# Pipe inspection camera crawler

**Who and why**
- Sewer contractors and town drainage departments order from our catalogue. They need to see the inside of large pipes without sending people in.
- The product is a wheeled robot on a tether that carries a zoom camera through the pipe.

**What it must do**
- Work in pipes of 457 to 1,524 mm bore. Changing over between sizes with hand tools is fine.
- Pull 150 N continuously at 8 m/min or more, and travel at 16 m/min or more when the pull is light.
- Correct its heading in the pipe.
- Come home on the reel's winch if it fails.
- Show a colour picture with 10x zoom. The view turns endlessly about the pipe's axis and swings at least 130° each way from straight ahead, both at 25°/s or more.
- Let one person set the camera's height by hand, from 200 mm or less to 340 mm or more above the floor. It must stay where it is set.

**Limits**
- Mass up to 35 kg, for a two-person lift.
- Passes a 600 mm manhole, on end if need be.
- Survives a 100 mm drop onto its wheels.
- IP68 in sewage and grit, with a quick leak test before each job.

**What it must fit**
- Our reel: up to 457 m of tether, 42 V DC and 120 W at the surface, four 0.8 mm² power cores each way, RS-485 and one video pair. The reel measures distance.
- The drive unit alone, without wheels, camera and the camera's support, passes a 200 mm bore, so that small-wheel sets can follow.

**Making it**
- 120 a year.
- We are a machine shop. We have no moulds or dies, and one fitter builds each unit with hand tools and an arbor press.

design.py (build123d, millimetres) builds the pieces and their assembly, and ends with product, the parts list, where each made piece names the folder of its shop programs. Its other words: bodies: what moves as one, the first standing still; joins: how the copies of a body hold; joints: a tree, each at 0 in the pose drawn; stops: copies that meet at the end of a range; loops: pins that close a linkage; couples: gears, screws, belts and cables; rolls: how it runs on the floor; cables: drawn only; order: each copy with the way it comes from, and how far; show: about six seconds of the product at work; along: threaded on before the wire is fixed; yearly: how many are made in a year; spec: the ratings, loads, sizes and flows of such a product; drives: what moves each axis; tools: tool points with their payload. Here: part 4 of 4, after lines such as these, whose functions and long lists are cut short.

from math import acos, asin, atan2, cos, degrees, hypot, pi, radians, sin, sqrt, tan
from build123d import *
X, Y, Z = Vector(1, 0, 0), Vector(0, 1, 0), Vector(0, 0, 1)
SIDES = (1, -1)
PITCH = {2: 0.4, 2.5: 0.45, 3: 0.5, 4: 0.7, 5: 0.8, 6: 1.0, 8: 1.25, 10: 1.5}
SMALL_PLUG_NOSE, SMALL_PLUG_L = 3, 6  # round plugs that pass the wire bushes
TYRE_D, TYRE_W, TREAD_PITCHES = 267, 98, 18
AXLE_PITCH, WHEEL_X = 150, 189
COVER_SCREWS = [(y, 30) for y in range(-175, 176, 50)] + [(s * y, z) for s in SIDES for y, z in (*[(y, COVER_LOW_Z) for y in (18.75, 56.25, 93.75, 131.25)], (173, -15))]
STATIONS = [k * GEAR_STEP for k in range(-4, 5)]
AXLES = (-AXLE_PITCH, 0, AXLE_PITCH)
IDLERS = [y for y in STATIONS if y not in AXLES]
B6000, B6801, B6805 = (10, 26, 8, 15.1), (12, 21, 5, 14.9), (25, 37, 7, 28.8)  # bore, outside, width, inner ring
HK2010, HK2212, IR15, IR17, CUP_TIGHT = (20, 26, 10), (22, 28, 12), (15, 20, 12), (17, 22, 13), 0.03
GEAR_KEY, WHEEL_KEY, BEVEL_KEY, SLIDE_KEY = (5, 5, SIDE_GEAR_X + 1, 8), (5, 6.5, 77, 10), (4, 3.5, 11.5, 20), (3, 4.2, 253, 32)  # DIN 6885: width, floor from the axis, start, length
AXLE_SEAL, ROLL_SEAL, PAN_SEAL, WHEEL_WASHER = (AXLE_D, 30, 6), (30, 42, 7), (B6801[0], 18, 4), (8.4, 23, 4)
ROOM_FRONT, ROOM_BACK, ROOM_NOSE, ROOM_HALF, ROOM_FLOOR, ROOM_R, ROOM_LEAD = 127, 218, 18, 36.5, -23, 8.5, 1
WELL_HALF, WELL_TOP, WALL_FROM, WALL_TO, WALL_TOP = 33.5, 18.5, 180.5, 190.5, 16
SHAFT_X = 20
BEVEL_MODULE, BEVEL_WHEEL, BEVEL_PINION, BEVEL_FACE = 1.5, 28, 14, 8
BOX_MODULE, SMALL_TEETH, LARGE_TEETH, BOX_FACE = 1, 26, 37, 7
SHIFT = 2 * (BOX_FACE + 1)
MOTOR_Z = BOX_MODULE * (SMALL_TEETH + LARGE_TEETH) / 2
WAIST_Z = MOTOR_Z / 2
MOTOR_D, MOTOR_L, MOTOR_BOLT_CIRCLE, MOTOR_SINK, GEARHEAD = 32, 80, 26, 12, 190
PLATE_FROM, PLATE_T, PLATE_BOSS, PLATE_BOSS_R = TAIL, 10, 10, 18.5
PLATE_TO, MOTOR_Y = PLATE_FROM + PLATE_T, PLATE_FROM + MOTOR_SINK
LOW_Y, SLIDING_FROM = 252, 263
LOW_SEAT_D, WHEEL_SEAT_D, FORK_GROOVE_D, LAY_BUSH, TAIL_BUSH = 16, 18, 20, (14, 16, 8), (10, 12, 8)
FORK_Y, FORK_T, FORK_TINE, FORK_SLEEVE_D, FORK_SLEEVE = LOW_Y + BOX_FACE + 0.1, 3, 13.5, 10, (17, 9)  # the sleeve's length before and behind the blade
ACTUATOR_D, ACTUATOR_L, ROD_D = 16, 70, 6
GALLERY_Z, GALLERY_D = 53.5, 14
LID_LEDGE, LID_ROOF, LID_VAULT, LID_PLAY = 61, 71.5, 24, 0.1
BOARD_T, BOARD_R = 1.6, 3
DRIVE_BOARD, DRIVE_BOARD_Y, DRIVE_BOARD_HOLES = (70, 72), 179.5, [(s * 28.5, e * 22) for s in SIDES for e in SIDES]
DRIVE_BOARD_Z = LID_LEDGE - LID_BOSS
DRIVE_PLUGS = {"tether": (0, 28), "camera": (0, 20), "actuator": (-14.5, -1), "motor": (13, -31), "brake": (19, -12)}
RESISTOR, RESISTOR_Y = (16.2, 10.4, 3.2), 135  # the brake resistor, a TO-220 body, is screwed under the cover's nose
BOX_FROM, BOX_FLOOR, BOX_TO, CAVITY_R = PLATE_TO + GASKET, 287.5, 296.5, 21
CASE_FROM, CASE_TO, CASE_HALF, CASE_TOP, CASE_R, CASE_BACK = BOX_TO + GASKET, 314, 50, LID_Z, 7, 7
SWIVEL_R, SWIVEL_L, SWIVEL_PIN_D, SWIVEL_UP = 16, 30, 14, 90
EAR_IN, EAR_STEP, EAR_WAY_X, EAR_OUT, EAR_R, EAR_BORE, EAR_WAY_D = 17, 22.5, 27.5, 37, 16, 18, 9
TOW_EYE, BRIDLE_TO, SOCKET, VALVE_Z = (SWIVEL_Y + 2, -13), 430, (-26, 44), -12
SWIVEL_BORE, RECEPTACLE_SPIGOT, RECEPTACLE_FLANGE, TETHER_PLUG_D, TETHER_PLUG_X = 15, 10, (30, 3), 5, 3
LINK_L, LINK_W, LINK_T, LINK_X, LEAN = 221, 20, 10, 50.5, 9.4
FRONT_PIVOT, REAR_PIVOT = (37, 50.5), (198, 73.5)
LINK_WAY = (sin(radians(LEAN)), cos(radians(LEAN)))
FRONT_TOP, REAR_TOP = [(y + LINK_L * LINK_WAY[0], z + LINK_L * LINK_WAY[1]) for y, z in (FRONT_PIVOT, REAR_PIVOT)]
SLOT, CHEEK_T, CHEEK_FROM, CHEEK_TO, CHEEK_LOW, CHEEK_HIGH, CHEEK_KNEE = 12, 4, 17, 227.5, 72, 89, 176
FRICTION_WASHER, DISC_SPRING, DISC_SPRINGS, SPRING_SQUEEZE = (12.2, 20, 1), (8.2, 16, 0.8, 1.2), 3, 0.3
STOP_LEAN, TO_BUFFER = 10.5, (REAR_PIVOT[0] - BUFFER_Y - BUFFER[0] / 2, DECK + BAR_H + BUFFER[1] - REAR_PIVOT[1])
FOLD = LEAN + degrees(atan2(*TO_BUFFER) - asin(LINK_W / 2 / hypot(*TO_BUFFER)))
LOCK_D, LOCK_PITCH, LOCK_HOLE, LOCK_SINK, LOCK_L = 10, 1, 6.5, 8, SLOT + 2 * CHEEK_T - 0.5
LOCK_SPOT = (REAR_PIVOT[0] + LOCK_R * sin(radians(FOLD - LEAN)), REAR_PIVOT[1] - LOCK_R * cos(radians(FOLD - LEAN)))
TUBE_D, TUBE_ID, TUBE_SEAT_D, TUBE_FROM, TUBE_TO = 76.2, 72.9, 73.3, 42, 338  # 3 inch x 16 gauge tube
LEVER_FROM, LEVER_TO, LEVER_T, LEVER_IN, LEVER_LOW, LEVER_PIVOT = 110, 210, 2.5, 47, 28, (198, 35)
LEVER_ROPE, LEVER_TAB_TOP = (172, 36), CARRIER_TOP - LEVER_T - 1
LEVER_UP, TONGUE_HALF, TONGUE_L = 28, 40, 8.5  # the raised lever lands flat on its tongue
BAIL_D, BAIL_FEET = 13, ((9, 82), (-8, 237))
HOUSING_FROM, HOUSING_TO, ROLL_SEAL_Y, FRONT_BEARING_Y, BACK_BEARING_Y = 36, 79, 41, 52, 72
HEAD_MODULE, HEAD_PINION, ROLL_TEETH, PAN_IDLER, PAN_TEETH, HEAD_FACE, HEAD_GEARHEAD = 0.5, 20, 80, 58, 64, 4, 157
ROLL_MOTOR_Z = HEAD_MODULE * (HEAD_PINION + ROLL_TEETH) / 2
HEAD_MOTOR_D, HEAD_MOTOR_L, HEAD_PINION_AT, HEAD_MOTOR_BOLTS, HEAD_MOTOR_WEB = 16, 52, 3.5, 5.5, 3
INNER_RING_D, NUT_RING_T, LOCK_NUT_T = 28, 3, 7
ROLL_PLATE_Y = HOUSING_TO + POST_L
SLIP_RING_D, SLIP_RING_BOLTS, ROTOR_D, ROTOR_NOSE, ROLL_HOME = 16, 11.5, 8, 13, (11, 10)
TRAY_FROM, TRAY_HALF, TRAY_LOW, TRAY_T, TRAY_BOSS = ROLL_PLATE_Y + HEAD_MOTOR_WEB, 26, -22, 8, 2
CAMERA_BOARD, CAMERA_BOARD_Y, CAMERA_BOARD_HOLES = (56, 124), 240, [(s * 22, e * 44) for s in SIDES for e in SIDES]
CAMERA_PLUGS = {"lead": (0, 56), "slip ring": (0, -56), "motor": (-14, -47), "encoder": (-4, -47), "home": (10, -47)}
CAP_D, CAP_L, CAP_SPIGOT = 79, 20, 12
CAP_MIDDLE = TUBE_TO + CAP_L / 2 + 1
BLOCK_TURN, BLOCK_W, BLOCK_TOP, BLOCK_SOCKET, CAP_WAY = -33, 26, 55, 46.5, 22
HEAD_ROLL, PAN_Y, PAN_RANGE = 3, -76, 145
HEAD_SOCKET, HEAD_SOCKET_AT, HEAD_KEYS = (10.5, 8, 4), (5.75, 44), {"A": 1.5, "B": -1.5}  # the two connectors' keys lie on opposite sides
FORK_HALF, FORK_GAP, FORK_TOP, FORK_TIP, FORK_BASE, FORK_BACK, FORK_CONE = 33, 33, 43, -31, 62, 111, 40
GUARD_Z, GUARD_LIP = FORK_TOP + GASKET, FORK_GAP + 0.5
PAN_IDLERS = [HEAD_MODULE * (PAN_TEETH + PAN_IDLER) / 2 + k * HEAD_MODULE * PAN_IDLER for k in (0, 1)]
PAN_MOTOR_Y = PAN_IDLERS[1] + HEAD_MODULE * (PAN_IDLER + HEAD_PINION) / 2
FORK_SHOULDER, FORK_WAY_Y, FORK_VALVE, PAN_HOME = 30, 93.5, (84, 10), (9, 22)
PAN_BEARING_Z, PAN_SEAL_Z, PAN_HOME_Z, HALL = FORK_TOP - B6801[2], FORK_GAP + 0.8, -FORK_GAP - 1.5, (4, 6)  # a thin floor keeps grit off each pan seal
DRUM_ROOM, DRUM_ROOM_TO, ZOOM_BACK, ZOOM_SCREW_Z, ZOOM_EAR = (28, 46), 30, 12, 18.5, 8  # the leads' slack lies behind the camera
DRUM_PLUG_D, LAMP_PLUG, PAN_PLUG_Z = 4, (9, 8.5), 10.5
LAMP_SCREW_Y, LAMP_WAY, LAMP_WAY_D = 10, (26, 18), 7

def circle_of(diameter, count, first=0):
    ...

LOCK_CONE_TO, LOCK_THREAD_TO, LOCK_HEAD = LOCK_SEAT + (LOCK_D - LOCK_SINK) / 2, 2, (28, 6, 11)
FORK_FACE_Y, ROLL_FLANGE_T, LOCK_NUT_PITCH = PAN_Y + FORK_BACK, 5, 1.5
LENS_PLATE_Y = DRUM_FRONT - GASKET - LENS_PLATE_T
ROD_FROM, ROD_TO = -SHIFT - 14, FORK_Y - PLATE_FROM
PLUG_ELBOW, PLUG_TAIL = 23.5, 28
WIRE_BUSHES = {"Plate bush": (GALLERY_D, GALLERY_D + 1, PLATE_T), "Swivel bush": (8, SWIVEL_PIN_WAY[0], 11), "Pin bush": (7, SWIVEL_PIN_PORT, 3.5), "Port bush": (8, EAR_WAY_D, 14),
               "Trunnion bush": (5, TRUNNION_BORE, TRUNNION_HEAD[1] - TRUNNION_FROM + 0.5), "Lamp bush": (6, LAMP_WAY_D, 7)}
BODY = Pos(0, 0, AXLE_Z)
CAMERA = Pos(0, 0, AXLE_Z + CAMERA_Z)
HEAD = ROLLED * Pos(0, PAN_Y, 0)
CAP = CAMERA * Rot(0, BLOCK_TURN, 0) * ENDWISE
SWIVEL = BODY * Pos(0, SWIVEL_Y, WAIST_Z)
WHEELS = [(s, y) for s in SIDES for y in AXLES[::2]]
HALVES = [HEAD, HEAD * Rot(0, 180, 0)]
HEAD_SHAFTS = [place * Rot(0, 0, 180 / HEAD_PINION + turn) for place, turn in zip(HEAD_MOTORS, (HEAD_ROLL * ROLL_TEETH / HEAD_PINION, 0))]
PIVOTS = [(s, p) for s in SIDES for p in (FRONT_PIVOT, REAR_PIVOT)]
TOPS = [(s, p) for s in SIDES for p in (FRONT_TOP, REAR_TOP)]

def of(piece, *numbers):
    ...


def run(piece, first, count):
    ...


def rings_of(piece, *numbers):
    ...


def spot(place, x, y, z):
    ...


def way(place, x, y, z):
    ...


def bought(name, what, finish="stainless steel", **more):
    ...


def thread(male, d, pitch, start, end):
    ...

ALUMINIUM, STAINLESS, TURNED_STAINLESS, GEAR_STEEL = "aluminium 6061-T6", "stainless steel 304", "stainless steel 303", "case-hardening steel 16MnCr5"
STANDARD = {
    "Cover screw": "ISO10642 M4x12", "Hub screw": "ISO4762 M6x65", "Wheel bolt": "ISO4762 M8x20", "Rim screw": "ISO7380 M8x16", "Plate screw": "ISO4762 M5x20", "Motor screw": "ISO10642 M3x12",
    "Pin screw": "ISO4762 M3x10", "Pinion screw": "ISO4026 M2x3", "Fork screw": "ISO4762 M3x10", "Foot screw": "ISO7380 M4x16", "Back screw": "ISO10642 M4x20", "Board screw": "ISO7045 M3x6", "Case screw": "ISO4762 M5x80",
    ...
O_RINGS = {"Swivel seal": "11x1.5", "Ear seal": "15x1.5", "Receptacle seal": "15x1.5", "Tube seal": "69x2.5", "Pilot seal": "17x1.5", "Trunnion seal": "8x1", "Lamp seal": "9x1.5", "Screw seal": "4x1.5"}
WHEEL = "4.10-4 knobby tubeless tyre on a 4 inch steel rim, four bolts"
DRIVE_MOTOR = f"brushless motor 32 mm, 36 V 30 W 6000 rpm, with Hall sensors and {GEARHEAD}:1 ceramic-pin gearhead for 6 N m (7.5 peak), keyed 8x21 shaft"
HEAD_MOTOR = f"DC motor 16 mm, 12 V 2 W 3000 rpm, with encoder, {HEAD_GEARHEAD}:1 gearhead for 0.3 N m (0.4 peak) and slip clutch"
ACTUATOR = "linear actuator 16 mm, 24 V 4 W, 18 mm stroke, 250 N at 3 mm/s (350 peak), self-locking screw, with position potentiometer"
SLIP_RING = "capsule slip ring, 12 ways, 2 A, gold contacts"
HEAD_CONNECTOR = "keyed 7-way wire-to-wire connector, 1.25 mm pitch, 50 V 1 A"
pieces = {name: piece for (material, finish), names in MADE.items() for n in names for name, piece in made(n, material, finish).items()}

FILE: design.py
for entry in [bought(name, what) for name, what in STANDARD.items()] + [bought(name, f"ORING {size}", "black rubber", material="rubber NBR") for name, size in O_RINGS.items()] + [
    bought("Window seal", "ORING 17x1.5", "#9c3a34 plastic", material="silicone"),
    bought("Tyre", WHEEL, "black rubber", material="rubber NR", grams=1080),
    bought("Rim", WHEEL, "#1a1716 paint", material="steel DC01", grams=480),
    *[bought(f"{name} bearing outer ring", f"drawn cup needle bearing HK{bore}{width}, {bore}x{outside}x{width}", "steel", material="bearing steel 100Cr6", grams=grams)
      for name, (bore, outside, width), grams in (("Axle", HK2010, 12), ("Wheel", HK2212, 15))],
    *[bought(f"{name} bearing inner ring", f"hardened inner ring IR {bore}x{outside}x{width}", "steel", material="bearing steel 100Cr6") for name, (bore, outside, width) in (("Axle", IR15), ("Wheel", IR17))],
    *[bought(name, f"O-ring {size}", "black rubber", material="rubber NBR") for name, size in (("Cover gasket", "90x2"), ("Side seal", "250x1.5"), ("Plate seal", "93x1.5"))],
    *[bought(name, f"double lip shaft seal {bore}x{outside}x{width}, stainless springs", "black rubber", material="rubber NBR", grams=grams)
      for name, (bore, outside, width), grams in (("Axle seal", AXLE_SEAL, 5), ("Roll seal", ROLL_SEAL, 9), ("Pan seal", PAN_SEAL, 1.5))],
    *[bought(name, f"parallel key DIN 6885 A {key[0]}x{key[0]}x{key[3]}", "steel", material="steel C45") for name, key in (("Gear key", GEAR_KEY), ("Bevel key", BEVEL_KEY), ("Slide key", SLIDE_KEY))],
    bought("Wheel key", "parallel key DIN 6885 A 5x5x10", material=STAINLESS),
    bought("Wheel washer", "heavy washer DIN 6340 8.4x23x4", material=STAINLESS),
    *[bought(name, f"wrapped PTFE-lined bronze bush {bore}x{outside}x{length}", "bronze", material="phosphor bronze") for name, (bore, outside, length) in (("Lay bush", LAY_BUSH), ("Tail bush", TAIL_BUSH))],
    bought("Shift rail", "hardened dowel pin ISO 8734 6x60", "steel", material="bearing steel 100Cr6"),
    bought("Idler pin", "hardened dowel pin ISO 8734 8x24", "steel", material="bearing steel 100Cr6"),
    bought("Idler bush", "oiled sintered bronze bush 8x12x12", "bronze", material="sintered bronze"),  # pressed in over an 8.04 sizing pin
    bought("Bevel wheel", "hardened bevel gear, module 1.5, 28 teeth, 12 mm bore with keyway", "steel", material=GEAR_STEEL),
    bought("Bevel pinion", "hardened bevel gear, module 1.5, 14 teeth, 10 mm bore, cross drilled", "steel", material=GEAR_STEEL),
    bought("Drive motor", DRIVE_MOTOR, "blackened steel", grams=340, threads=[thread(False, 3, 0.5, (x, y, 0), (x, y, -7)) for x, y in circle_of(MOTOR_BOLT_CIRCLE, 4, 45)]),
    bought("Drive motor shaft", DRIVE_MOTOR, "steel", grams=14),
    bought("Shift actuator", ACTUATOR, "blackened steel", grams=65, threads=[thread(True, 10, 1, (0, 0, 0), (0, 0, PLATE_T))]),
    bought("Shift rod", ACTUATOR, grams=12, threads=[thread(False, 3, 0.5, (0, 0, ROD_TO), (0, 0, ROD_TO - 8))]),
    bought("Head motor", HEAD_MOTOR, "steel", grams=45, threads=[thread(False, 2, 0.4, (0, s * HEAD_MOTOR_BOLTS, 0), (0, s * HEAD_MOTOR_BOLTS, -4.5)) for s in SIDES]),
    bought("Head motor shaft", HEAD_MOTOR, "steel", grams=1),
    bought("Slip ring", SLIP_RING, "black plastic", grams=10),
    bought("Slip ring rotor", SLIP_RING, "black plastic", grams=4),
    bought("Rotor sleeve", "silicone sleeve 8x10x9", "#9c3a34 plastic", material="silicone"),  # drives the rotor, and takes up any offset of the axes
    *[bought(f"{name} {half}", f"{HEAD_CONNECTOR}, key {key}", "white plastic", grams=0.3) for name, key in (("Head", "A"), ("Video", "B")) for half in ("socket", "plug")],
    bought("Tether receptacle", "sealed 12-pin square-flange receptacle, 250 V 5 A, with two sockets on its back", grams=65),
    *[bought(name, f"round push-fit plug {d} mm, {ways} ways, 60 V {amps} A, key {key}", "black plastic", grams=0.4)
      for name, d, ways, amps, key in (("Power plug", TETHER_PLUG_D, 4, 3, "A"), ("Signal plug", TETHER_PLUG_D, 4, 3, "B"), ("Lamp plug", DRUM_PLUG_D, 4, 1, "A"), ("Pan plug", DRUM_PLUG_D, 7, 1, "B"))],
    bought("Brake resistor", "thick-film power resistor TO-220, 39 ohm 50 W", "black plastic", grams=3),
    bought("Camera socket", "sealed 8-pin bulkhead socket M12x1, 60 V 2 A", grams=15, threads=[thread(True, 12, 1, (0, 0, 0), (0, 0, -8)), thread(True, 12, 1, (0, 0, 3), (0, 0, 13))]),
    bought("Camera plug", "angled moulded 8-pin plug M12x1, 60 V 2 A, IP68", "black rubber", grams=20, threads=[thread(False, 12, 1, (0, 0, 5), (0, 0, 13))]),  # only its coupling nut turns
    bought("Lead gland", "cable gland M10x1 with bend guard, IP68", "black plastic", grams=12, threads=[thread(True, 10, 1, (0, 0, 0), (0, 0, -5))]),
    bought("Way plug", "sealing plug DIN 906 M10x1", material=STAINLESS, threads=[thread(True, 10, 1, (0, 0, 0), (0, 0, -4.5))]),
    bought("Fill valve", "tank fill valve M6x0.75 with cap and sealing washer", "brass", grams=6, threads=[thread(True, 6, 0.75, (0, 0, 0), (0, 0, -6))]),
    bought("Lock nut", "bearing lock nut KM5, M25x1.5", "steel", material="steel C45", threads=[thread(False, B6805[0], LOCK_NUT_PITCH, (0, 0, 0), (0, 0, LOCK_NUT_T))]),
    bought("Bevel pin", "spring pin ISO 8752 3x16", "steel", material="spring steel"),
    *[bought(name, f"nylon wire bush {outer:g}x{inner:g}x{length:g}", "white plastic", material="PA6") for name, (inner, outer, length) in WIRE_BUSHES.items()],
    bought("Disc spring", "disc spring DIN 2093 16x8.2x0.8, 1.2 high", material="stainless spring steel 301", flexible=True),
    bought("Spring shim", "shim washer 8x18x0.5, from a set of 0.1 to 1", material="stainless spring steel 301"),
    bought("Buffer", "polyurethane buffer 10x15, 90 Shore A, with M4 stud", "black rubber", material="TPU", threads=[thread(True, 4, PITCH[4], (0, 0, 0), (0, 0, -6))]),
    bought("Pivot washer", "washer ISO 7093 M6", material=STAINLESS),
    bought("Seal washer", "bonded seal washer M4, 4.5x7x1", material=STAINLESS),
    bought("Lever screw", "low-head shoulder screw 8x6, M6", material=STAINLESS, threads=[thread(True, 6, PITCH[6], (0, 0, 0), (0, 0, -7))]),
    bought("Post", "round spacer 4.3x8x25", "aluminium", material=ALUMINIUM),
    bought("Band clamp", "worm-drive band clamp 12 mm, 80-100", material=STAINLESS, flexible=True),
    bought("Bail", "sleeved 6 mm wire-rope strop with M6 swivel studs", "black rubber", grams=85, threads=[thread(True, 6, 1, (x, y, 0), (x, y, -6)) for x, y in BAIL_FEET]),
    bought("Home switch", "Hall switch 4 mm, 5 V", "black plastic", grams=0.2),
    bought("Zoom camera", "10x zoom colour camera module, 12 V 2.5 W, with sockets for its lead and two lamps", "black plastic", grams=75),
    bought("LED cluster", "white LED cluster 18 mm with reflector and regulator, 12 V 2 W", "chrome", grams=4),
    bought("Lens window", "sapphire window 27.8x2.5", "clear", material="glass", grams=6),
    bought("Lamp window", "toughened glass disc 19.8x3", "clear", material="glass", grams=3),
]:
    pieces.update(entry)
pieces["Lock screw"]["threads"] = [thread(True, LOCK_D, LOCK_PITCH, (0, 0, LOCK_THREAD_TO), (0, 0, LOCK_CONE_TO))]
pieces["Lock cheek"]["threads"] = [thread(False, LOCK_D, LOCK_PITCH, (*LOCK_SPOT, 0), (*LOCK_SPOT, CHEEK_T))]

bodies, joints, joins, couples, loops, order = {"chassis": ["Chassis-1"]}, [], [], [], [], []


def hinge(name, on, moves, point, axis, **more):
    joints.append({"name": name, "type": "hinge", "on": on, "moves": moves, "at": point, "axis": axis, **more})


def mesh(follows, drive, ratio, follower, driver):
    couples.append({"follows": follows, "drive": drive, "ratio": ratio, "between": [follower, driver]})


def join(how, holder, *copies):
    joins.extend([copy, holder, how] for copy in copies)


def put(copies, source=None, travel=40, **more):
    return {"put": [copies] if isinstance(copies, str) else copies, **({"from": list(source), "travel": travel} if source else {}), **more}


def group(name, first, *rest):
    return {"group": name, "steps": [put(first), *rest]}


NAMES, OUTER_CHEEKS = ("left", "right"), ("Outer cheek-1", "Lock cheek-1")
for i, (s, name) in enumerate(zip(SIDES, NAMES)):
    n, previous = i + 1, None
    for y in reversed(STATIONS):  # the gear train, from the driven rear axle forward
        if y in AXLES:
            a = AXLES.index(y)
            k, shaft = 3 * i + a + 1, f"Drive axle-{n}" if a == 2 else f"Stub axle-{2 * i + a + 1}"
            body, gear = f"{name} {('front', 'middle', 'rear')[a]} axle", f"Axle gear-{k}"
            bodies[body] = [shaft, gear, *[f"{p}-{k}" for p in ("Gear key", "Axle bearing inner ring", "Wheel bearing inner ring")]]
            join("press", *bodies[body])
            join("press", "Chassis-1", f"Axle bearing outer ring-{k}")
            join("press", f"Side cover-{n}", f"Wheel bearing outer ring-{k}", f"Axle seal-{k}")
            if a != 1:
                w = 2 * i + a // 2 + 1
                bodies[body] += [f"{p}-{w}" for p in ("Wheel key", "Wheel spacer", "Wheel hub", "Wheel washer", "Wheel bolt", "Rim", "Tyre")] + run("Hub screw", 3 * w - 2, 3) + run("Rim screw", 4 * w - 3, 4)
                join("press", shaft, f"Wheel key-{w}")
        else:
            k = 6 * i + IDLERS.index(y) + 1
            body, gear = f"{name} idler {k - 6 * i}", f"Idler gear-{k}"
            bodies[body] = [gear, f"Idler bush-{k}"]
            join("press", gear, f"Idler bush-{k}")
            join("press", "Chassis-1", f"Idler pin-{k}")
        joint = body if previous else f"{name} drive"
        hinge(joint, "chassis", body, spot(BODY, s * LINK_X, y, 0), [1, 0, 0])
        if previous:
            mesh(joint, previous[0], -1, gear, previous[1])
        previous = joint, gear
    bodies[f"{name} rear axle"] += [f"Bevel wheel-{n}", f"Bevel key-{n}", f"Bevel clip-{n}"]
    bodies[f"{name} pinion shaft"] = [f"{p}-{n}" for p in ("Pinion shaft", "Bevel pinion", "Bevel pin", "Pinion bearing inner ring", "Plate bearing inner ring")] + run("Slide key", 2 * n - 1, 2)
    bodies[f"{name} sliding gears"] = [f"Sliding pinion-{n}", f"Sliding wheel-{n}"]
    bodies[f"{name} lay shaft"] = [f"{p}-{n}" for p in ("Lay shaft", "Low pinion", "High wheel")]
    bodies[f"{name} motor"] = [f"Drive motor shaft-{n}"]
    join("press", f"Pinion shaft-{n}", *bodies[f"{name} pinion shaft"][2:])
    join("press", f"Bevel pinion-{n}", f"Bevel pin-{n}")
    join("press", f"Drive axle-{n}", f"Bevel key-{n}")
    join("snap", f"Drive axle-{n}", f"Bevel clip-{n}")
    join("press", f"Sliding pinion-{n}", f"Sliding wheel-{n}")
    join("press", *bodies[f"{name} lay shaft"])
    join("press", "Chassis-1", f"Plate dowel-{n}", *run("Cover dowel", 2 * n - 1, 2))
    join("press", "Motor plate-1", f"Lay bush-{n}")
    join("press", "Gear housing-1", f"Lay bush-{n + 2}", f"Tail bush-{n}", f"Housing dowel-{n}")
    join("weld", f"Bracket bar-{n}", f"Inner cheek-{n}", OUTER_CHEEKS[i])  # TIG in the bar's chamfers, dressed flush underneath
    hinge(f"{name} pinion shaft", "chassis", f"{name} pinion shaft", spot(BODY, s * SHAFT_X, WALL_TO, 0), [0, 1, 0])
    for shaft in (f"{name} lay shaft", f"{name} motor"):
        hinge(shaft, "chassis", shaft, spot(BODY, s * SHAFT_X, MOTOR_Y, MOTOR_Z), [0, 1, 0])
    joints.append({"name": f"{name} sliding gears", "type": "slide", "on": f"{name} pinion shaft", "moves": f"{name} sliding gears", "at": spot(BODY, s * SHAFT_X, LOW_Y, 0), "axis": [0, 1, 0], "range": [0, SHIFT]})
    loops.append({"between": ["shifter", f"{name} sliding gears"], "type": "slot", "along": [1, 0, 0], "at": spot(BODY, s * SHAFT_X, FORK_Y + FORK_T / 2, 0), "axis": [0, 1, 0]})
    mesh(f"{name} pinion shaft", f"{name} drive", -s * BEVEL_WHEEL / BEVEL_PINION, f"Bevel pinion-{n}", f"Bevel wheel-{n}")
    mesh(f"{name} lay shaft", f"{name} pinion shaft", -LARGE_TEETH / SMALL_TEETH, f"Low pinion-{n}", f"Sliding wheel-{n}")
    mesh(f"{name} motor", f"{name} lay shaft", 1, f"Drive motor shaft-{n}", f"Lay shaft-{n}")  # by the key
    for j, (end, top) in enumerate((("front", FRONT_TOP), ("rear", REAR_TOP))):
        k = 2 * i + j + 1
        bodies[f"{name} {end} link"] = [f"{end.capitalize()} link-{n}", f"Link bush-{k}", f"Top bush-{k}"]
        join("press", *bodies[f"{name} {end} link"])
        if k != 2:
            hinge(f"{name} {end} link", "chassis", f"{name} {end} link", spot(BODY, s * LINK_X, *PIVOTS[j][1]), [1, 0, 0])
            loops.append({"between": [f"{name} {end} link", "carrier"], "at": spot(BODY, s * LINK_X, *top), "axis": [1, 0, 0]})

bodies.update({
    "shifter": ["Shift rod-1", "Shift fork-1", "Fork screw-1"],
    "swivel": ["Tether swivel-1", "Tether receptacle-1", "Receptacle seal-1", "Power plug-1", "Signal plug-1", *run("Receptacle screw", 1, 4)],
    "lock screw": ["Lock screw-1"],
    "carrier": ["Carrier-1", "Bail-1", "Camera tube-1", "Roll housing-1", "Roll seal-1", "Roll plate-1", "Head motor-1", "Slip ring-1", "Board tray-1", "Camera board-1", "Rear cap-1", "Way plug-1",
                "Lead gland-1", "Home switch-1", *run("Board screw", 5, 4), *run("Post", 1, 3), *run("Post screw", 1, 3),
                *[c for p in ("Top sleeve", "Friction washer", "Spring shim", "Pivot washer", "Top screw") for c in run(p, 1, 4)], *run("Disc spring", 1, 4 * DISC_SPRINGS),
                *[c for p in ("Lever screw", "Roll dowel", "Band clamp", "Tube seal", "Roll bearing outer ring", "Head motor screw", "Slip ring screw", "Tray screw", "Seal washer", "Cap screw") for c in of(p, 1, 2)]],
    "lever": ["Lifting lever-1"],
    "roll motor": ["Head motor shaft-1", "Head pinion-1", "Pinion screw-1"],
    "fork": ["Fork-1", "Roll shaft-1", "Pilot seal-1", "Bearing spacer-1", "Nut ring-1", "Lock nut-1", "Roll gear-1", "Roll gear screw-1", "Home magnet-1", "Home switch-2", "Slip ring rotor-1",
             "Rotor sleeve-1", "Head motor-2", "Fill valve-2", "Head socket-1", "Head plug-1", "Video socket-1", "Video plug-1", *run("Flange screw", 1, 4), *run("Guard screw", 1, 12), *of("Head motor screw", 3, 4),
             *[c for p in ("Roll bearing inner ring", "Pan bearing outer ring", "Pan seal", "Guard", "Guard gasket", "Pan idler pin") for c in of(p, 1, 2)]],
    "pan motor": ["Head motor shaft-2", "Head pinion-2", "Pinion screw-2"],
    "pan idler 1": ["Pan idler-1"],
    "pan idler 2": ["Pan idler-2"],
    "drum": ["Camera housing-1", "Pan gear-1", "Stop pin-1", "Trunnion-1", "Zoom camera-1", "Lens gasket-1", "Lens plate-1", "Lens window-1", "Home magnet-2", "Trunnion bush-1", "Pan plug-1", *run("Bezel screw", 1, 6),
             *[c for p in ("Lens screw", "Lamp screw", "LED cluster", "Lamp window", "Window seal") for c in run(p, 1, 4)],
             *[c for p in ("Pan bearing inner ring", "Trunnion seal", "Trunnion screw", "Screw seal", "Lamp plug", "Zoom screw", "Lamp housing", "Lamp bush", "Lamp seal", "Lamp gasket", "Lamp bezel") for c in of(p, 1, 2)]],
})
join("clamp", "Camera tube-1", *of("Band clamp", 1, 2))
join("clamp", "Carrier-1", *of("Band clamp", 1, 2))
join("press", "Roll housing-1", "Roll seal-1", *of("Roll bearing outer ring", 1, 2), *of("Roll dowel", 1, 2))
join("press", "Rotor sleeve-1", "Slip ring rotor-1")
join("press", "Roll shaft-1", "Rotor sleeve-1")
join("press", "Motor plate-1", "Shift rail-1")
join("press", "Tether receptacle-1", "Power plug-1", "Signal plug-1")
join("press", "Zoom camera-1", "Pan plug-1", *of("Lamp plug", 1, 2))
join("press", "Fork-1", *of("Pan seal", 1, 2), *of("Pan bearing outer ring", 1, 2), *of("Pan idler pin", 1, 2))
join("press", "Pan gear-1", "Stop pin-1")
join("glue", "Motor plate-1", "Plate bush-1")
join("glue", "Trunnion-1", "Trunnion bush-1")
join("glue", "Fork-1", "Head socket-1", "Video socket-1")
for holder, copy in (("Roll gear-1", "Home magnet-1"), ("Camera housing-1", "Home magnet-2"), ("Roll plate-1", "Home switch-1"), ("Fork-1", "Home switch-2"), ("Lens plate-1", "Lens window-1")):
    join("glue", holder, copy)
for n in (1, 2):
    join("glue", f"Swivel pin-{n}", f"Swivel bush-{n}", f"Pin bush-{n}")
    join("glue", "Gear case-1", f"Port bush-{n}")
    join("glue", "Camera housing-1", f"Lamp bush-{n}")
    join("glue", f"Lamp housing-{n}", *run("LED cluster", 2 * n - 1, 2))  # heat-conducting adhesive

HEAD_X, HEAD_Z, BACK_X, BACK_Z = way(HEAD, 1, 0, 0), way(HEAD, 0, 0, 1), way(HEAD, -1, 0, 0), way(HEAD, 0, 0, -1)
joints.append({"name": "shift", "type": "slide", "on": "chassis", "moves": "shifter", "at": spot(BODY, 0, PLATE_TO, WAIST_Z), "axis": [0, 1, 0], "range": [0, SHIFT]})
# The lock screw is a cross pin, carried by both cheeks. Four turns free it, and it is drawn back until its dog is clear of the link.
UNLOCKED = 360 * (LOCK_L - CHEEK_T) / LOCK_PITCH
joints.append({"name": "lock screw", "type": "screw", "pitch": LOCK_PITCH, "on": "chassis", "moves": "lock screw", "at": spot(BODY, -LINK_X, *LOCK_SPOT), "axis": [-1, 0, 0],
               "range": [0, 360 * LOCK_L / LOCK_PITCH], "comes_out": True})
hinge("tether swivel", "chassis", "swivel", spot(SWIVEL, 0, 0, 0), [1, 0, 0], range=[0, SWIVEL_UP], holds_by="load")  # it follows the tether's pull
hinge("lift", "chassis", "left rear link", spot(BODY, LINK_X, *REAR_PIVOT), [1, 0, 0], range=[LEAN - STOP_LEAN, FOLD], after={"lock screw": UNLOCKED}, holds_by=["Lock screw-1", "Rear link-2"])
hinge("carrier pivot", "left rear link", "carrier", spot(BODY, LINK_X, *REAR_TOP), [1, 0, 0])
hinge("lifting lever", "carrier", "lever", spot(CAMERA, 0, *LEVER_PIVOT), [-1, 0, 0], range=[0, LEVER_UP])
hinge("head roll", "carrier", "fork", spot(CAMERA, 0, FRONT_BEARING_Y, 0), [0, 1, 0])
hinge("roll motor", "carrier", "roll motor", spot(CAMERA, 0, TRAY_FROM, ROLL_MOTOR_Z), [0, 1, 0])
hinge("head pan", "fork", "drum", spot(HEAD, 0, 0, 0), HEAD_Z, range=[-PAN_RANGE, PAN_RANGE])
for name, y in zip(("pan idler 1", "pan idler 2", "pan motor"), (*PAN_IDLERS, PAN_MOTOR_Y)):
    hinge(name, "fork", name, spot(HEAD, 0, y, GUARD_Z), HEAD_Z)
mesh("roll motor", "head roll", -ROLL_TEETH / HEAD_PINION, "Head pinion-1", "Roll gear-1")
mesh("pan idler 1", "head pan", -PAN_TEETH / PAN_IDLER, "Pan idler-1", "Pan gear-1")
mesh("pan idler 2", "pan idler 1", -1, "Pan idler-2", "Pan idler-1")
mesh("pan motor", "pan idler 2", -PAN_IDLER / HEAD_PINION, "Head pinion-2", "Pan idler-2")

# Order of assembly: drive, lift, camera, wheels
order.append(put("Chassis-1"))
for i, (s, name) in enumerate(zip(SIDES, NAMES)):
    n, out, axles, idlers = i + 1, s * X, range(3 * i + 1, 3 * i + 4), range(6 * i + 1, 6 * i + 7)
    order += [put(of("Idler pin", *idlers) + run("Cover dowel", 2 * n - 1, 2) + of("Axle bearing outer ring", *axles), out), put(f"Bevel wheel-{n}", path=[[-16 * s, 0, 0], [0, 0, 100]])]
    for k in idlers:
        order += [group(f"idler {k}", f"Idler gear-{k}", put(f"Idler bush-{k}", out, 20)), put(f"@idler {k}", out)]
    for k, shaft in zip(axles, (*run("Stub axle", 2 * i + 1, 2), f"Drive axle-{n}")):
        order += [group(f"axle {k}", shaft, put(f"Wheel bearing inner ring-{k}", -out, 70), put(f"Gear key-{k}", Z, 15), put(f"Axle gear-{k}", -out, 60), put(f"Axle bearing inner ring-{k}", -out, 50),
                        put(f"Inner thrust washer-{k}", -out, 50), *[put(f"Bevel key-{n}", Z, 15)] * (k == axles[-1])), put(f"@axle {k}", out, 70)]
    order += [put(f"Bevel clip-{n}", Z, 90), put(of("Outer thrust washer", *axles), out),
              group(f"{name} cover", f"Side cover-{n}", put(of("Wheel bearing outer ring", *axles), -out, 20), put(f"Side seal-{n}", -out, 10)), put(f"@{name} cover", out, 50),
              put(run("Cover screw", len(COVER_SCREWS) * i + 1, len(COVER_SCREWS)), out, 20), put(of("Axle seal", *axles), out, 25),
              put(f"Bevel pinion-{n}", path=[[-6 * s, 0, 0], [0, 0, 90]]),
              group(f"{name} pinion shaft", f"Pinion shaft-{n}", put(rings_of("Pinion bearing", n), -Y, 30), put(rings_of("Plate bearing", n), Y, 75), put(f"Slide key-{2 * n - 1}", X, 10), put(f"Slide key-{2 * n}", -X, 10)),
              put(f"@{name} pinion shaft", Y, 70), put(f"Bevel pin-{n}", Z, 90)]
order += [
    put(of("Plate dowel", 1, 2), Y, 20),
    group("motor plate", "Motor plate-1", put(of("Lay bush", 1, 2), -Y, 25), put(of("Drive motor", 1, 2) + of("Drive motor shaft", 1, 2), -Y, 50), put(run("Motor screw", 1, 8), Y, 20),
          put(["Shift actuator-1", "Shift rod-1"], -Y), put("Plate bush-1", Y, 15), put("Shift rail-1", Y, 15), put("Plate seal-1", -Y, 80)),
    put("@motor plate", Y, 140), put(run("Plate screw", 1, 4), Y, 30), put(of("Back screw", 1, 2), Y),
    *[step for n, (s, name) in enumerate(zip(SIDES, NAMES), 1) for step in (
        group(f"{name} sliding gears", f"Sliding pinion-{n}", put(f"Sliding wheel-{n}", -Y, 15)),
        group(f"{name} lay shaft", f"Lay shaft-{n}", put(f"Low pinion-{n}", -Y, 20), put(f"High wheel-{n}", Y, 20)),
        group(f"{name} swivel pin", f"Swivel pin-{n}", put([*run("Swivel seal", 2 * n - 1, 2), f"Ear seal-{n}"], in_place="opened"), put(f"Swivel bush-{n}", -s * X, 15), put(f"Pin bush-{n}", -Y, 10)))],
    group("shifter", "Shift fork-1", put("@left sliding gears", X, 30), put("@right sliding gears", -X, 30)),
    put("@shifter", Y, 60), put("Fork screw-1", Y, 60), put("@left lay shaft", Y, 60), put("@right lay shaft", Y, 60), put("Case gasket-1", Y, 65),
    group("gear housing", "Gear housing-1", put(of("Lay bush", 3, 4) + of("Tail bush", 1, 2), -Y, 65), put(of("Housing dowel", 1, 2), -Y, 15)), put("@gear housing", Y, 70), put("Case gasket-2", Y, 10),
    # The gear case comes with its leads and their plugs, which pass the gallery endwise, come up through the open motor room and are plugged in before the cover goes on.
    # The tether's two leads are threaded through ears and pins by their small plugs, and plugged into the receptacle before it is screwed on; their slack lies in the gear case.
    group("receptacle", "Tether receptacle-1", put("Receptacle seal-1", -Y, 15), put(["Power plug-1", "Signal plug-1"], -Y, 10)),
    group("gear case", "Gear case-1", put("Fill valve-1", Y), put(of("Port bush", 1, 2), -Y, 30), put("Tether swivel-1", Y, 50), put("@left swivel pin", X), put("@right swivel pin", -X),
          put(of("Pin screw", 1, 2), X, 15), put(of("Pin screw", 3, 4), -X, 15), put("@receptacle", Y, 25), put(run("Receptacle screw", 1, 4), Y, 30), put("Camera socket-1", Y, 20)),
    put("@gear case", Y, 30), put(run("Case screw", 1, 4), Y, 90),
    group("motor cover", "Motor cover-1", put("Cover gasket-1", in_place="opened"), put("Drive board-1", -Z), put(run("Board screw", 1, 4), -Z), put("Brake resistor-1", -Z), put("Resistor screw-1", -Z)),
    put("@motor cover", Z, 50), put(run("Foot screw", 1, 4), Z),
]
for i, (s, name) in enumerate(zip(SIDES, NAMES)):
    n, out = i + 1, s * X
    order += [group(f"{name} bracket", f"Bracket bar-{n}", put(f"Inner cheek-{n}", -out, 10), put(OUTER_CHEEKS[i], out, 10)), put(f"@{name} bracket", Z, 60), put(run("Bracket screw", 2 * n - 1, 2), Z, 60),
              put(f"Buffer-{n}", Z, 50)]
    for k, end in enumerate(("Front", "Rear"), 2 * i + 1):
        order += [group(f"link {k}", f"{end} link-{n}", put([f"Link bush-{k}", f"Top bush-{k}"], -out, 20), put(f"Friction washer-{k}", -out, 10)),
                  put(f"@link {k}", (0, *LINK_WAY), 70), put(f"Pivot sleeve-{k}", out, 25), put(f"Pivot screw-{k}", out, 30)]
order += [
    put("Lock screw-1", -X),
    *[step for n, out in ((1, HEAD_X), (2, BACK_X)) for step in (
        group(f"bezel {n}", f"Lamp bezel-{n}", put(run("Window seal", 2 * n - 1, 2), Y, 10), put(run("Lamp window", 2 * n - 1, 2), Y, 10)),
        group(f"lamp {n}", f"Lamp housing-{n}", put(run("LED cluster", 2 * n - 1, 2), -Y, 15), put(f"Lamp gasket-{n}", -Y, 10), put(f"@bezel {n}", -Y, 15), put(run("Bezel screw", 3 * n - 2, 3), -Y, 20),
              put([f"Lamp seal-{n}", *of("Screw seal", 1, 2) * (n == 1)], [-v for v in out], 10)))],
    group("lens plate", "Lens plate-1", put("Lens window-1", Y, 10), put("Lens gasket-1", Y, 10), put("Zoom camera-1", Y, 15), put(of("Zoom screw", 1, 2), Y, 60), put(["Pan plug-1", *of("Lamp plug", 1, 2)], Y, 10)),
    group("drum", "Camera housing-1", put("Home magnet-2", BACK_Z, 10), put("Lamp bush-1", HEAD_X, 10), put("Lamp bush-2", BACK_X, 10)),
    group("pan gear", "Pan gear-1", put("Stop pin-1", HEAD_Z, 10), put("Trunnion seal-1", in_place="opened")),
    group("trunnion", "Trunnion-1", put("Trunnion seal-2", in_place="opened"), put("Trunnion bush-1", BACK_Z, 25)),
    group("roll shaft", "Roll shaft-1", put("Pilot seal-1", in_place="opened")),
    group("roll housing", "Roll housing-1", put(rings_of("Roll bearing", 1), -Y, 30), put("Bearing spacer-1", Y, 30), put(rings_of("Roll bearing", 2), Y, 20), put("Roll seal-1", -Y, 20),
          put(of("Roll dowel", 1, 2), Y, 15), put("Tube seal-1", in_place="opened")),
    group("slip ring", ["Slip ring-1", "Slip ring rotor-1"], put("Rotor sleeve-1", -Y, 15)),
    group("roll gear", "Roll gear-1", put("Home magnet-1", Y, 10)),
    group("roll drive", "Roll plate-1", put(["Head motor-1", "Head motor shaft-1"], Y, 20), put(of("Head motor screw", 1, 2), -Y, 15), put("Head pinion-1", -Y, 15), put("Pinion screw-1", way(HEAD_SHAFTS[0], 1, 0, 0), 10), put("Home switch-1", Y, 15),
          put("Board tray-1", Y, 20), put(of("Tray screw", 1, 2), -Y, 20)),
    group("rear cap", "Rear cap-1", put("Tube seal-2", in_place="opened"), put("Lead gland-1", -Y, 20), put("Way plug-1", way(CAP, 1, 0, 0), 15)),
    group("camera", "Fork-1", put("Pan seal-1", HEAD_Z, 15), put("Pan seal-2", BACK_Z, 15), put(rings_of("Pan bearing", 1), HEAD_Z, 15), put(rings_of("Pan bearing", 2), BACK_Z, 15),
          put(of("Pan idler pin", 1, 2), HEAD_Z, 15), put("Home switch-2", BACK_Z, 15),
          put(["Head motor-2", "Head motor shaft-2"], BACK_Z, 95), put(of("Head motor screw", 3, 4), HEAD_Z, 15), put("Fill valve-2", HEAD_X, 20), put("@drum", -Y, 90), put("@pan gear", HEAD_Z, 30),
          put("@trunnion", BACK_Z, 30), put(of("Trunnion screw", 1, 2), HEAD_X), put("@lamp 1", HEAD_X), put("@lamp 2", BACK_X), put(of("Lamp screw", 1, 2), HEAD_X), put(of("Lamp screw", 3, 4), BACK_X),
          # The drum is still open. The plugs of the lamps and the pan lead have passed their bushes and hang out of its mouth; they go into the camera, which then slides in on the lens plate.
          put("@lens plate", -Y, 90), put(run("Lens screw", 1, 4), -Y, 30),
          put("Head pinion-2", HEAD_Z, 15), put("Pinion screw-2", way(HEAD_SHAFTS[1], 1, 0, 0), 10), put("Pan idler-1", HEAD_Z, 15), put("Pan idler-2", HEAD_Z, 15),
          put("Guard gasket-1", HEAD_Z, 25), put("Guard-1", HEAD_Z, 25), put(run("Guard screw", 1, 6), HEAD_Z, 25),
          put("@roll shaft", Y, 20), put(run("Flange screw", 1, 4), Y, 80), put("@roll housing", Y, 75), put("Nut ring-1", Y, 35), put("Lock nut-1", Y, 35), put("@roll gear", Y, 30),
          put("Roll gear screw-1", HEAD_Z, 35), put(run("Post", 1, 3), Y, 35), put("@roll drive", Y, 30), put(run("Post screw", 1, 3), Y, 260), put("@slip ring", Y, 250), put(of("Slip ring screw", 1, 2), Y, 240),
          # The rotor's two plugs are drawn endwise through shaft and fork, and meet the leads of drum and pan drive while the lower guard is still off.
          put(["Head socket-1", "Head plug-1", "Video socket-1", "Video plug-1"], BACK_Z, 15), put("Guard gasket-2", BACK_Z, 25), put("Guard-2", BACK_Z, 25), put(run("Guard screw", 7, 6), BACK_Z, 25),
          put("Camera board-1", Z, 60), put(run("Board screw", 5, 4), Z, 60), put("Camera tube-1", Y, 300), put("@rear cap", Y, 70), put(of("Seal washer", 1, 2), Y, 15), put(of("Cap screw", 1, 2), Y, 45)),
    group("carrier", "Carrier-1", put("@camera", -Z, 70), put(of("Band clamp", 1, 2), in_place="wound"), put("Lifting lever-1", Z), put("Lever screw-1", X, 15), put("Lever screw-2", -X, 15), put("Bail-1", Z, 20)),
    put("@carrier", Z, 110),
    *[put(copy, s * X, 30) for k, (s, _) in enumerate(TOPS, 1) for copy in (f"Top sleeve-{k}", f"Spring shim-{k}", *run("Disc spring", DISC_SPRINGS * (k - 1) + 1, DISC_SPRINGS), f"Pivot washer-{k}", f"Top screw-{k}")],
    put("Camera plug-1", Y, 20),
]
for w, (s, y) in enumerate(WHEELS, 1):
    order += [put(f"Wheel key-{w}", Z, 15), put(f"Wheel spacer-{w}", s * X), put(f"Wheel washer-{w}", s * X, 50), put(f"Wheel bolt-{w}", s * X, 65), put(f"Wheel hub-{w}", s * X),
              put(run("Hub screw", 3 * w - 2, 3), s * X, 130), put([f"Rim-{w}", f"Tyre-{w}"], s * X, 70), put(run("Rim screw", 4 * w - 3, 4), s * X, 70)]


def through(body, place, *points):
    """Points (x, y, z) or (x, y, z, direction) of a cable on one body."""
    return [[body, spot(place, *p[:3]), *[way(place, *d) for d in p[3:]]] for p in points]

def drive_plug(name, side=1, aside=0):
    x, y = DRIVE_PLUGS[name]
    return aside - side * x, DRIVE_BOARD_Y + y, DRIVE_BOARD_Z - BOARD_T, (0, 0, 1)


def camera_plug(name, aside=0):
    x, y = CAMERA_PLUGS[name]
    return aside + x, CAMERA_BOARD_Y + y, TRAY_LOW + TRAY_T + TRAY_BOSS + BOARD_T, (0, 0, -1)


def cable(d, finish, *stretches):
    return {"d": d, "finish": finish, "through": [point for stretch in stretches for point in stretch]}


# Supply rails
#   42 V, 2.4 A from the surface unit down the tether, through the swivel to the drive board's 4 A fuse. The mushroom stop and ground-fault trip are in the surface unit and cut this rail.
#               457 m of tether with four 0.8 mm2 cores each way has 4.9 ohm: 33 V arrive at the rated 1.9 A.
#               Winched back in gear, the motors feed this rail; the tyres' grip limits that to about 25 W. From 45.6 V down to 44.7 a chopper that the rail itself powers switches
#               the 39 ohm brake resistor (52 W) across it, by the resistor's lead. The surge clamp starts at 47.8 V, and all three bridges bear 65.
#   5 V, 0.2 A  drive board converter: controller, line driver, motor Hall sensors, shift potentiometer
#   42 V, 0.7 A drive board, by the camera lead, to the camera board
#   12 V, 1.5 A camera board converter: roll and pan motors, zoom camera, lamps
#   5 V, 0.1 A  camera board regulator: controller, line driver, encoders, home switches
# Loads
#   Drive motors (0.5 A, limited by shunt and comparator to 0.74 A, which is 5.9 N m at the gearhead) and their Hall sensors: one three-phase bridge each on the drive board, by the motor leads
#   Shift actuator (0.17 A, pulsed down to 24 V, limited to 0.24 A, which is 350 N) and its potentiometer: a third bridge on the drive board, by the actuator lead
#   Roll motor (0.4 A), encoder and home switch: H-bridge and inputs on the camera board, by their own leads
#   Pan motor (0.4 A), encoder and home switch: H-bridge and inputs on the camera board, through the slip ring and the head plug (key A)
#   Zoom camera (0.2 A, video, serial) and four LED clusters (0.7 A, switched on the camera board): through slip ring, video plug (key B), lower trunnion and pan plug; on by the lamp plugs
#   Video: a differential driver on the camera board feeds the tether's twisted pair through capacitors; neither core touches ground
FORE, AFT, UP, DOWN, LEFT, RIGHT = (0, -1, 0), (0, 1, 0), (0, 0, 1), (0, 0, -1), (1, 0, 0), (-1, 0, 0)
TWO_WIRES, THREE_WIRES = ((-0.5, "red plastic"), (0.5, "black plastic")), ((-0.9, "red plastic"), (0, "grey plastic"), (0.9, "black plastic"))
PLUG_X, SOCKET_FROM, PLUG_Z = *HEAD_SOCKET_AT, -HEAD_SOCKET[2] / 2
UNDER, PLUG_TAIL_Y, LOOP_Y = HEAD * Pos(0, 0, -FORK_TOP), ZOOM_BACK + SMALL_PLUG_L, DRUM_ROOM_TO - 2.5
LEAD_BEND, LEAD_LOOP_Y, LEAD_LOOP_Z, LEAD_PLUG_Y = 10, 256, 18.5, CAMERA_BOARD_Y + CAMERA_PLUGS["lead"][1]
cables = [
    *[cable(3, "black rubber", through("swivel", SWIVEL, (s * TETHER_PLUG_X, SWIVEL_L - RECEPTACLE_SPIGOT - SMALL_PLUG_L, 0, FORE), (s * TETHER_PLUG_X, 9, 0, FORE)),
            through("chassis", SWIVEL, (s * (TETHER_PLUG_X + 9), 0, 0, (s, 0, 0)), (s * (EAR_WAY_X - 9), 0, 0, (s, 0, 0)), (s * EAR_WAY_X, -9, 0, FORE)),
            through("chassis", BODY, (s * EAR_WAY_X, CASE_TO - 4, WAIST_Z, FORE), (s * 26, CASE_FROM + 4, 6, (-s * 0.3, 0, -0.95)), (s * 15, CASE_FROM + 4, -3, (-s, 0, 0)), (s * 4, CASE_FROM + 4.5, 8, UP),
                    (s * 3.5, CASE_FROM + 6, GALLERY_Z - 10.5, UP), (s * 3.5, BOX_TO - 3, GALLERY_Z - 1, FORE), (s * 3.5, ROOM_BACK, GALLERY_Z - 1, FORE), drive_plug("tether", aside=s * 3.5))) for s in SIDES],
    # The camera's, motors' and actuator's leads each lie in a loop, long enough for the cover to be held 35 up while they are plugged into its board.
    cable(3, "yellow plastic", through("chassis", BODY, (*drive_plug("camera")[:3], DOWN), (0, 189.5, 46.5, FORE), (0, 180, 37, DOWN), (0, 189.5, 27.5, AFT), (0, 204, 38, (0, 0.5, 0.87)),
                                       (0, ROOM_BACK + 2, GALLERY_Z - 3.5, AFT), (0, BOX_TO - 4, GALLERY_Z + 2, AFT),
                                       (-9, CASE_FROM + 4, GALLERY_Z + 1, (-1, -0.1, -0.3)), (SOCKET[0] + 8, CASE_FROM + 2, SOCKET[1] + 4, (-0.9, 0.1, -0.4)), (SOCKET[0], CASE_TO - 8, SOCKET[1], AFT))),
    *[cable(3, "black rubber", through("chassis", BODY, (s * SHAFT_X, MOTOR_Y - MOTOR_L, MOTOR_Z, FORE), (s * 21, 139.5, 30, FORE), (s * 14, 130, 36, (-s * 0.76, 0, 0.65)), (s * 7, 139.5, 42, AFT),
                                       (*plug[:2], 51, UP), plug)) for s in SIDES for plug in [drive_plug("motor", -s, aside=-s * 6)]],
    cable(2, "red plastic", through("chassis", BODY, (0, PLATE_FROM - ACTUATOR_L, WAIST_Z, FORE), (0, 145, WAIST_Z, FORE), (0, 137, 24, UP), (0, 137, 39, UP), (0, 145, 47, AFT), (0, 163, 48, AFT), (4, 171, 49),
                                    drive_plug("actuator"))),
    *[cable(1.2, colour, through("chassis", BODY, (RESISTOR[2] - RESISTOR[0], RESISTOR_Y - 5 * k, LID_LEDGE - RESISTOR[2] / 2, RIGHT), (-24 + k, 142 - k, 55, (-0.6, 0.7, -0.4)), (-28 + 2 * k, 153, 51, AFT),
                                 (-23 + 2 * k, 162 - k, 50, (0.6, 0.8, 0)), drive_plug("brake", aside=2 * k))) for k, colour in TWO_WIRES],
    cable(6, "black rubber", through("chassis", BODY, (SOCKET[0] - PLUG_TAIL, CASE_TO + PLUG_ELBOW, SOCKET[1], RIGHT), (-73, CASE_TO + 3, SOCKET[1], FORE), (-72, 262, 60, (0, -0.7, 0.7)), (-70, 226, 96)),
          through("right rear link", BODY, (-66, 196, 114), (-66, 170, 155)), through("carrier", CAMERA, (-72, 190, -20), (-68, 245, 35)), through("carrier", CAP, (BLOCK_SOCKET, 0, TUBE_TO - 44, UP))),
    # The tether's strain grip hooks into this bridle, so that a snag pulls at the tow eyes, under the axle line, and not at the swivel.
    cable(2.5, "stainless steel", through("chassis", BODY, (EAR_IN, *TOW_EYE, LEFT), (EAR_OUT, *TOW_EYE, LEFT), (EAR_OUT + 10, TOW_EYE[0] + 12, TOW_EYE[1], AFT), (0, BRIDLE_TO, TOW_EYE[1], RIGHT),
                                          (-EAR_OUT - 10, TOW_EYE[0] + 12, TOW_EYE[1], FORE), (-EAR_OUT, *TOW_EYE, LEFT), (-EAR_IN, *TOW_EYE, LEFT))),
    # The cap's lead lies in a loop over the camera board, long enough for the cap to be held 100 back while it is plugged in
    cable(3, "yellow plastic", through("carrier", CAP, (BLOCK_SOCKET, 0, TUBE_TO - 44, UP), (BLOCK_SOCKET, 0, CAP_MIDDLE - 9, UP), (BLOCK_SOCKET - 9, 0, CAP_MIDDLE, RIGHT), (CAP_WAY + 9, 0, CAP_MIDDLE, RIGHT),
                                       (CAP_WAY, 0, CAP_MIDDLE - 9, DOWN), (CAP_WAY, 0, TUBE_TO - CAP_SPIGOT - 8, DOWN)),
          through("carrier", CAMERA, (-2 * LEAD_BEND, LEAD_LOOP_Y, LEAD_LOOP_Z, FORE), (-LEAD_BEND, LEAD_LOOP_Y - LEAD_BEND, LEAD_LOOP_Z, LEFT), (0, LEAD_LOOP_Y, LEAD_LOOP_Z, AFT),
                  (0, LEAD_PLUG_Y - LEAD_BEND, LEAD_LOOP_Z, AFT), (0, LEAD_PLUG_Y, LEAD_LOOP_Z - LEAD_BEND, DOWN), camera_plug("lead"))),
    *[cable(2, colour, through("carrier", CAMERA, (x, TRAY_FROM + HEAD_MOTOR_L, ROLL_MOTOR_Z, AFT), (x - 5, 180, 15), camera_plug(plug))) for plug, x, colour in (("motor", -3, "red plastic"), ("encoder", 2, "grey plastic"))],
    *[cable(0.8, colour, through("carrier", CAMERA, (ROLL_HOME[1] + k, ROLL_PLATE_Y + 6, ROLL_HOME[0], AFT), (10 + k, 170, 11), camera_plug("home", k))) for k, colour in THREE_WIRES],
    cable(3, "black rubber", through("carrier", CAMERA, (0, TRAY_FROM + 24, 0, AFT), (0, 172, 2, AFT), camera_plug("slip ring"))),
    *[cable(2.5, "black rubber", through("fork", HEAD, (s * 1.5, TRAY_FROM - ROTOR_NOSE - PAN_Y, 0, FORE), (s * 1.5, FORK_WAY_Y + 9, 0, FORE), (s * 1.5, FORK_WAY_Y + 1, -8, DOWN)),
            through("fork", UNDER, (s * 1.5, FORK_WAY_Y + 1, 5, DOWN), (s * 1.5, FORK_WAY_Y - 7, -3.2, FORE), (s * PLUG_X, SOCKET_FROM + HEAD_SOCKET[1] + 3, PLUG_Z, FORE))) for s in SIDES],
    # The pan lead and the lamps' wires each lie in a loop behind the camera, long enough for their plugs to come 20 out of the drum's mouth.
    cable(2.5, "black rubber", through("fork", UNDER, (-PLUG_X, SOCKET_FROM, PLUG_Z, FORE), (0, 6.5, -3.9, FORE)), through("drum", UNDER, (0, -1.2, 3.8, UP)),
          through("drum", HEAD, (0, -1, -26, UP), (0, 7, -18, AFT), (0, LOOP_Y - 8, -18, AFT), (0, LOOP_Y, -10, UP), (0, LOOP_Y, PAN_PLUG_Z - 8, UP), (0, PLUG_TAIL_Y, PAN_PLUG_Z, FORE))),
    cable(1.5, "red plastic", through("fork", UNDER, (PLUG_X - 2, SOCKET_FROM, PLUG_Z, FORE), (9, SOCKET_FROM - 6, -3.5, LEFT), (14.5, SOCKET_FROM, -3.5, AFT), (13, 62, -3.5), (5.5, PAN_MOTOR_Y - 4, -2.5),
                                      (5, PAN_MOTOR_Y + 1, 4.5, UP)), through("fork", HEAD, (4, PAN_MOTOR_Y + 1, FORK_TOP - HEAD_MOTOR_WEB - HEAD_MOTOR_L, UP))),
    *[cable(0.8, colour, through("fork", UNDER, (PLUG_X + 3 + k, SOCKET_FROM, PLUG_Z, FORE), (PAN_HOME[0] + k, PAN_HOME[1] + 3.5, -3, FORE)),
            through("fork", HEAD, (PAN_HOME[0] + k, PAN_HOME[1], PAN_HOME_Z - HALL[1] - 2, UP), (PAN_HOME[0] + k, PAN_HOME[1], PAN_HOME_Z - HALL[1], UP))) for k, colour in THREE_WIRES],
    *[cable(0.9, colour, through("drum", half, (x, PLUG_TAIL_Y, LAMP_PLUG[1], AFT), (x, PLUG_TAIL_Y + 3, LAMP_PLUG[1] + 3, UP), (x, PLUG_TAIL_Y + 3, 15, UP), (x, LOOP_Y - 3.25, 18.25, AFT), (x, LOOP_Y, 15, DOWN),
                                 (x, LOOP_Y, -15, DOWN), (x, LOOP_Y - 4.75, -19.5, FORE), (x, LAMP_WAY[1] + k, -15, UP), (x, LAMP_WAY[1] + k, s - 3.2, UP), (x + 3.2, LAMP_WAY[1] + k, s, LEFT),
                                 (LAMP_WAY[0] - 4, LAMP_WAY[1] + k, s, LEFT), (LAMP_WAY[0] + 1 + k, LAMP_WAY[1] - 5, s, FORE), (LAMP_WAY[0] + 1 + k, -17, s, FORE), (LAMP_WAY[0] + 1.5 + k, -24, s * 3.4)))
      for half in HALVES for s in SIDES for k, colour in TWO_WIRES for x in [LAMP_PLUG[0] - s + k]],
    cable(2, "stainless steel", through("lever", CAMERA, (LEVER_IN + LEVER_T, *LEVER_ROPE, LEFT), (56, 171, 45, UP), (30, 168, 62), (0, 166, 64, RIGHT), (-30, 168, 60), (-56, 171, 45, DOWN), (-LEVER_IN - LEVER_T, *LEVER_ROPE, LEFT))),
]

LOW_GEAR = GEARHEAD * LARGE_TEETH / SMALL_TEETH * BEVEL_WHEEL / BEVEL_PINION

product = {
    "name": "Pipe inspection camera crawler",
    "yearly": 120,
    "pieces": pieces, "bodies": bodies, "joins": joins, "joints": joints, "loops": loops, "couples": couples, "order": order, "cables": cables,
    "stops": [{"joint": "lift", "at": LEAN - STOP_LEAN, "between": ["Rear link-1", "Bracket bar-1"]}, {"joint": "lift", "at": FOLD, "between": ["Rear link-1", "Buffer-1"]},
              *[{"joint": "head pan", "at": s * PAN_RANGE, "between": ["Stop pin-1", "Guard-1"]} for s in SIDES],
              *[{"joint": "tether swivel", "at": angle, "between": ["Tether swivel-1", "Gear case-1"]} for angle in (0, SWIVEL_UP)],
              *[{"joint": "lifting lever", "at": angle, "between": ["Lifting lever-1", "Carrier-1"]} for angle in (0, LEVER_UP)]],
    # The wheel drives are rated in low gear, for 150 N of pull; high gear gives half that at 2.03 times the speed. The peak is what the current limit lets through.
    "drives": [*[{"joint": f"{name} drive", "by": [f"Drive motor-{n}", f"Drive motor shaft-{n}"], "rated": 10, "peak": 15, "speed": round(6000 * 6 / LOW_GEAR)} for n, name in enumerate(NAMES, 1)],
               {"joint": "shift", "by": ["Shift actuator-1", "Shift rod-1"], "rated": 250, "peak": 350, "speed": 3},
               {"joint": "head roll", "by": ["Head motor-1", "Head motor shaft-1"], "rated": 1, "peak": 1.4, "speed": round(3000 * 6 * HEAD_PINION / ROLL_TEETH / HEAD_GEARHEAD)},
               {"joint": "head pan", "by": ["Head motor-2", "Head motor shaft-2"], "rated": 0.5, "peak": 0.9, "speed": round(3000 * 6 * HEAD_PINION / PAN_TEETH / HEAD_GEARHEAD)}],
    # The camera is its own payload.
    "tools": [{"on": "Lens window-1", "at": spot(HEAD, 0, LENS_PLATE_Y, 0), "payload_kg": 0}],
    "rolls": {"along": [0, -1, 0], "wheels": [["left front axle", "Tyre-1"], ["left drive", "Tyre-2"], ["right front axle", "Tyre-3"], ["right drive", "Tyre-4"]]},
    "show": [{"light": True, "seconds": 0.2}, {"move": {"roll": 400}, "seconds": 1.4}, {"move": {"head pan": 90}, "seconds": 0.6}, {"move": {"head roll": 360}, "seconds": 1.4},
             {"move": {"head pan": -60}, "seconds": 0.7}, {"move": {"head pan": 0, "roll": 0, "tether swivel": 30}, "seconds": 1.1},
             {"move": {"lock screw": UNLOCKED}, "seconds": 0.4}, {"move": {"lift": FOLD}, "seconds": 1.1}, {"move": {"lock screw": 0}, "seconds": 0.4}],
    "spec": {"grams": 26500, "size": [2 * WHEEL_X + TYRE_W, None, None], "volts": 42, "watts": 120, "ip": 68},
}
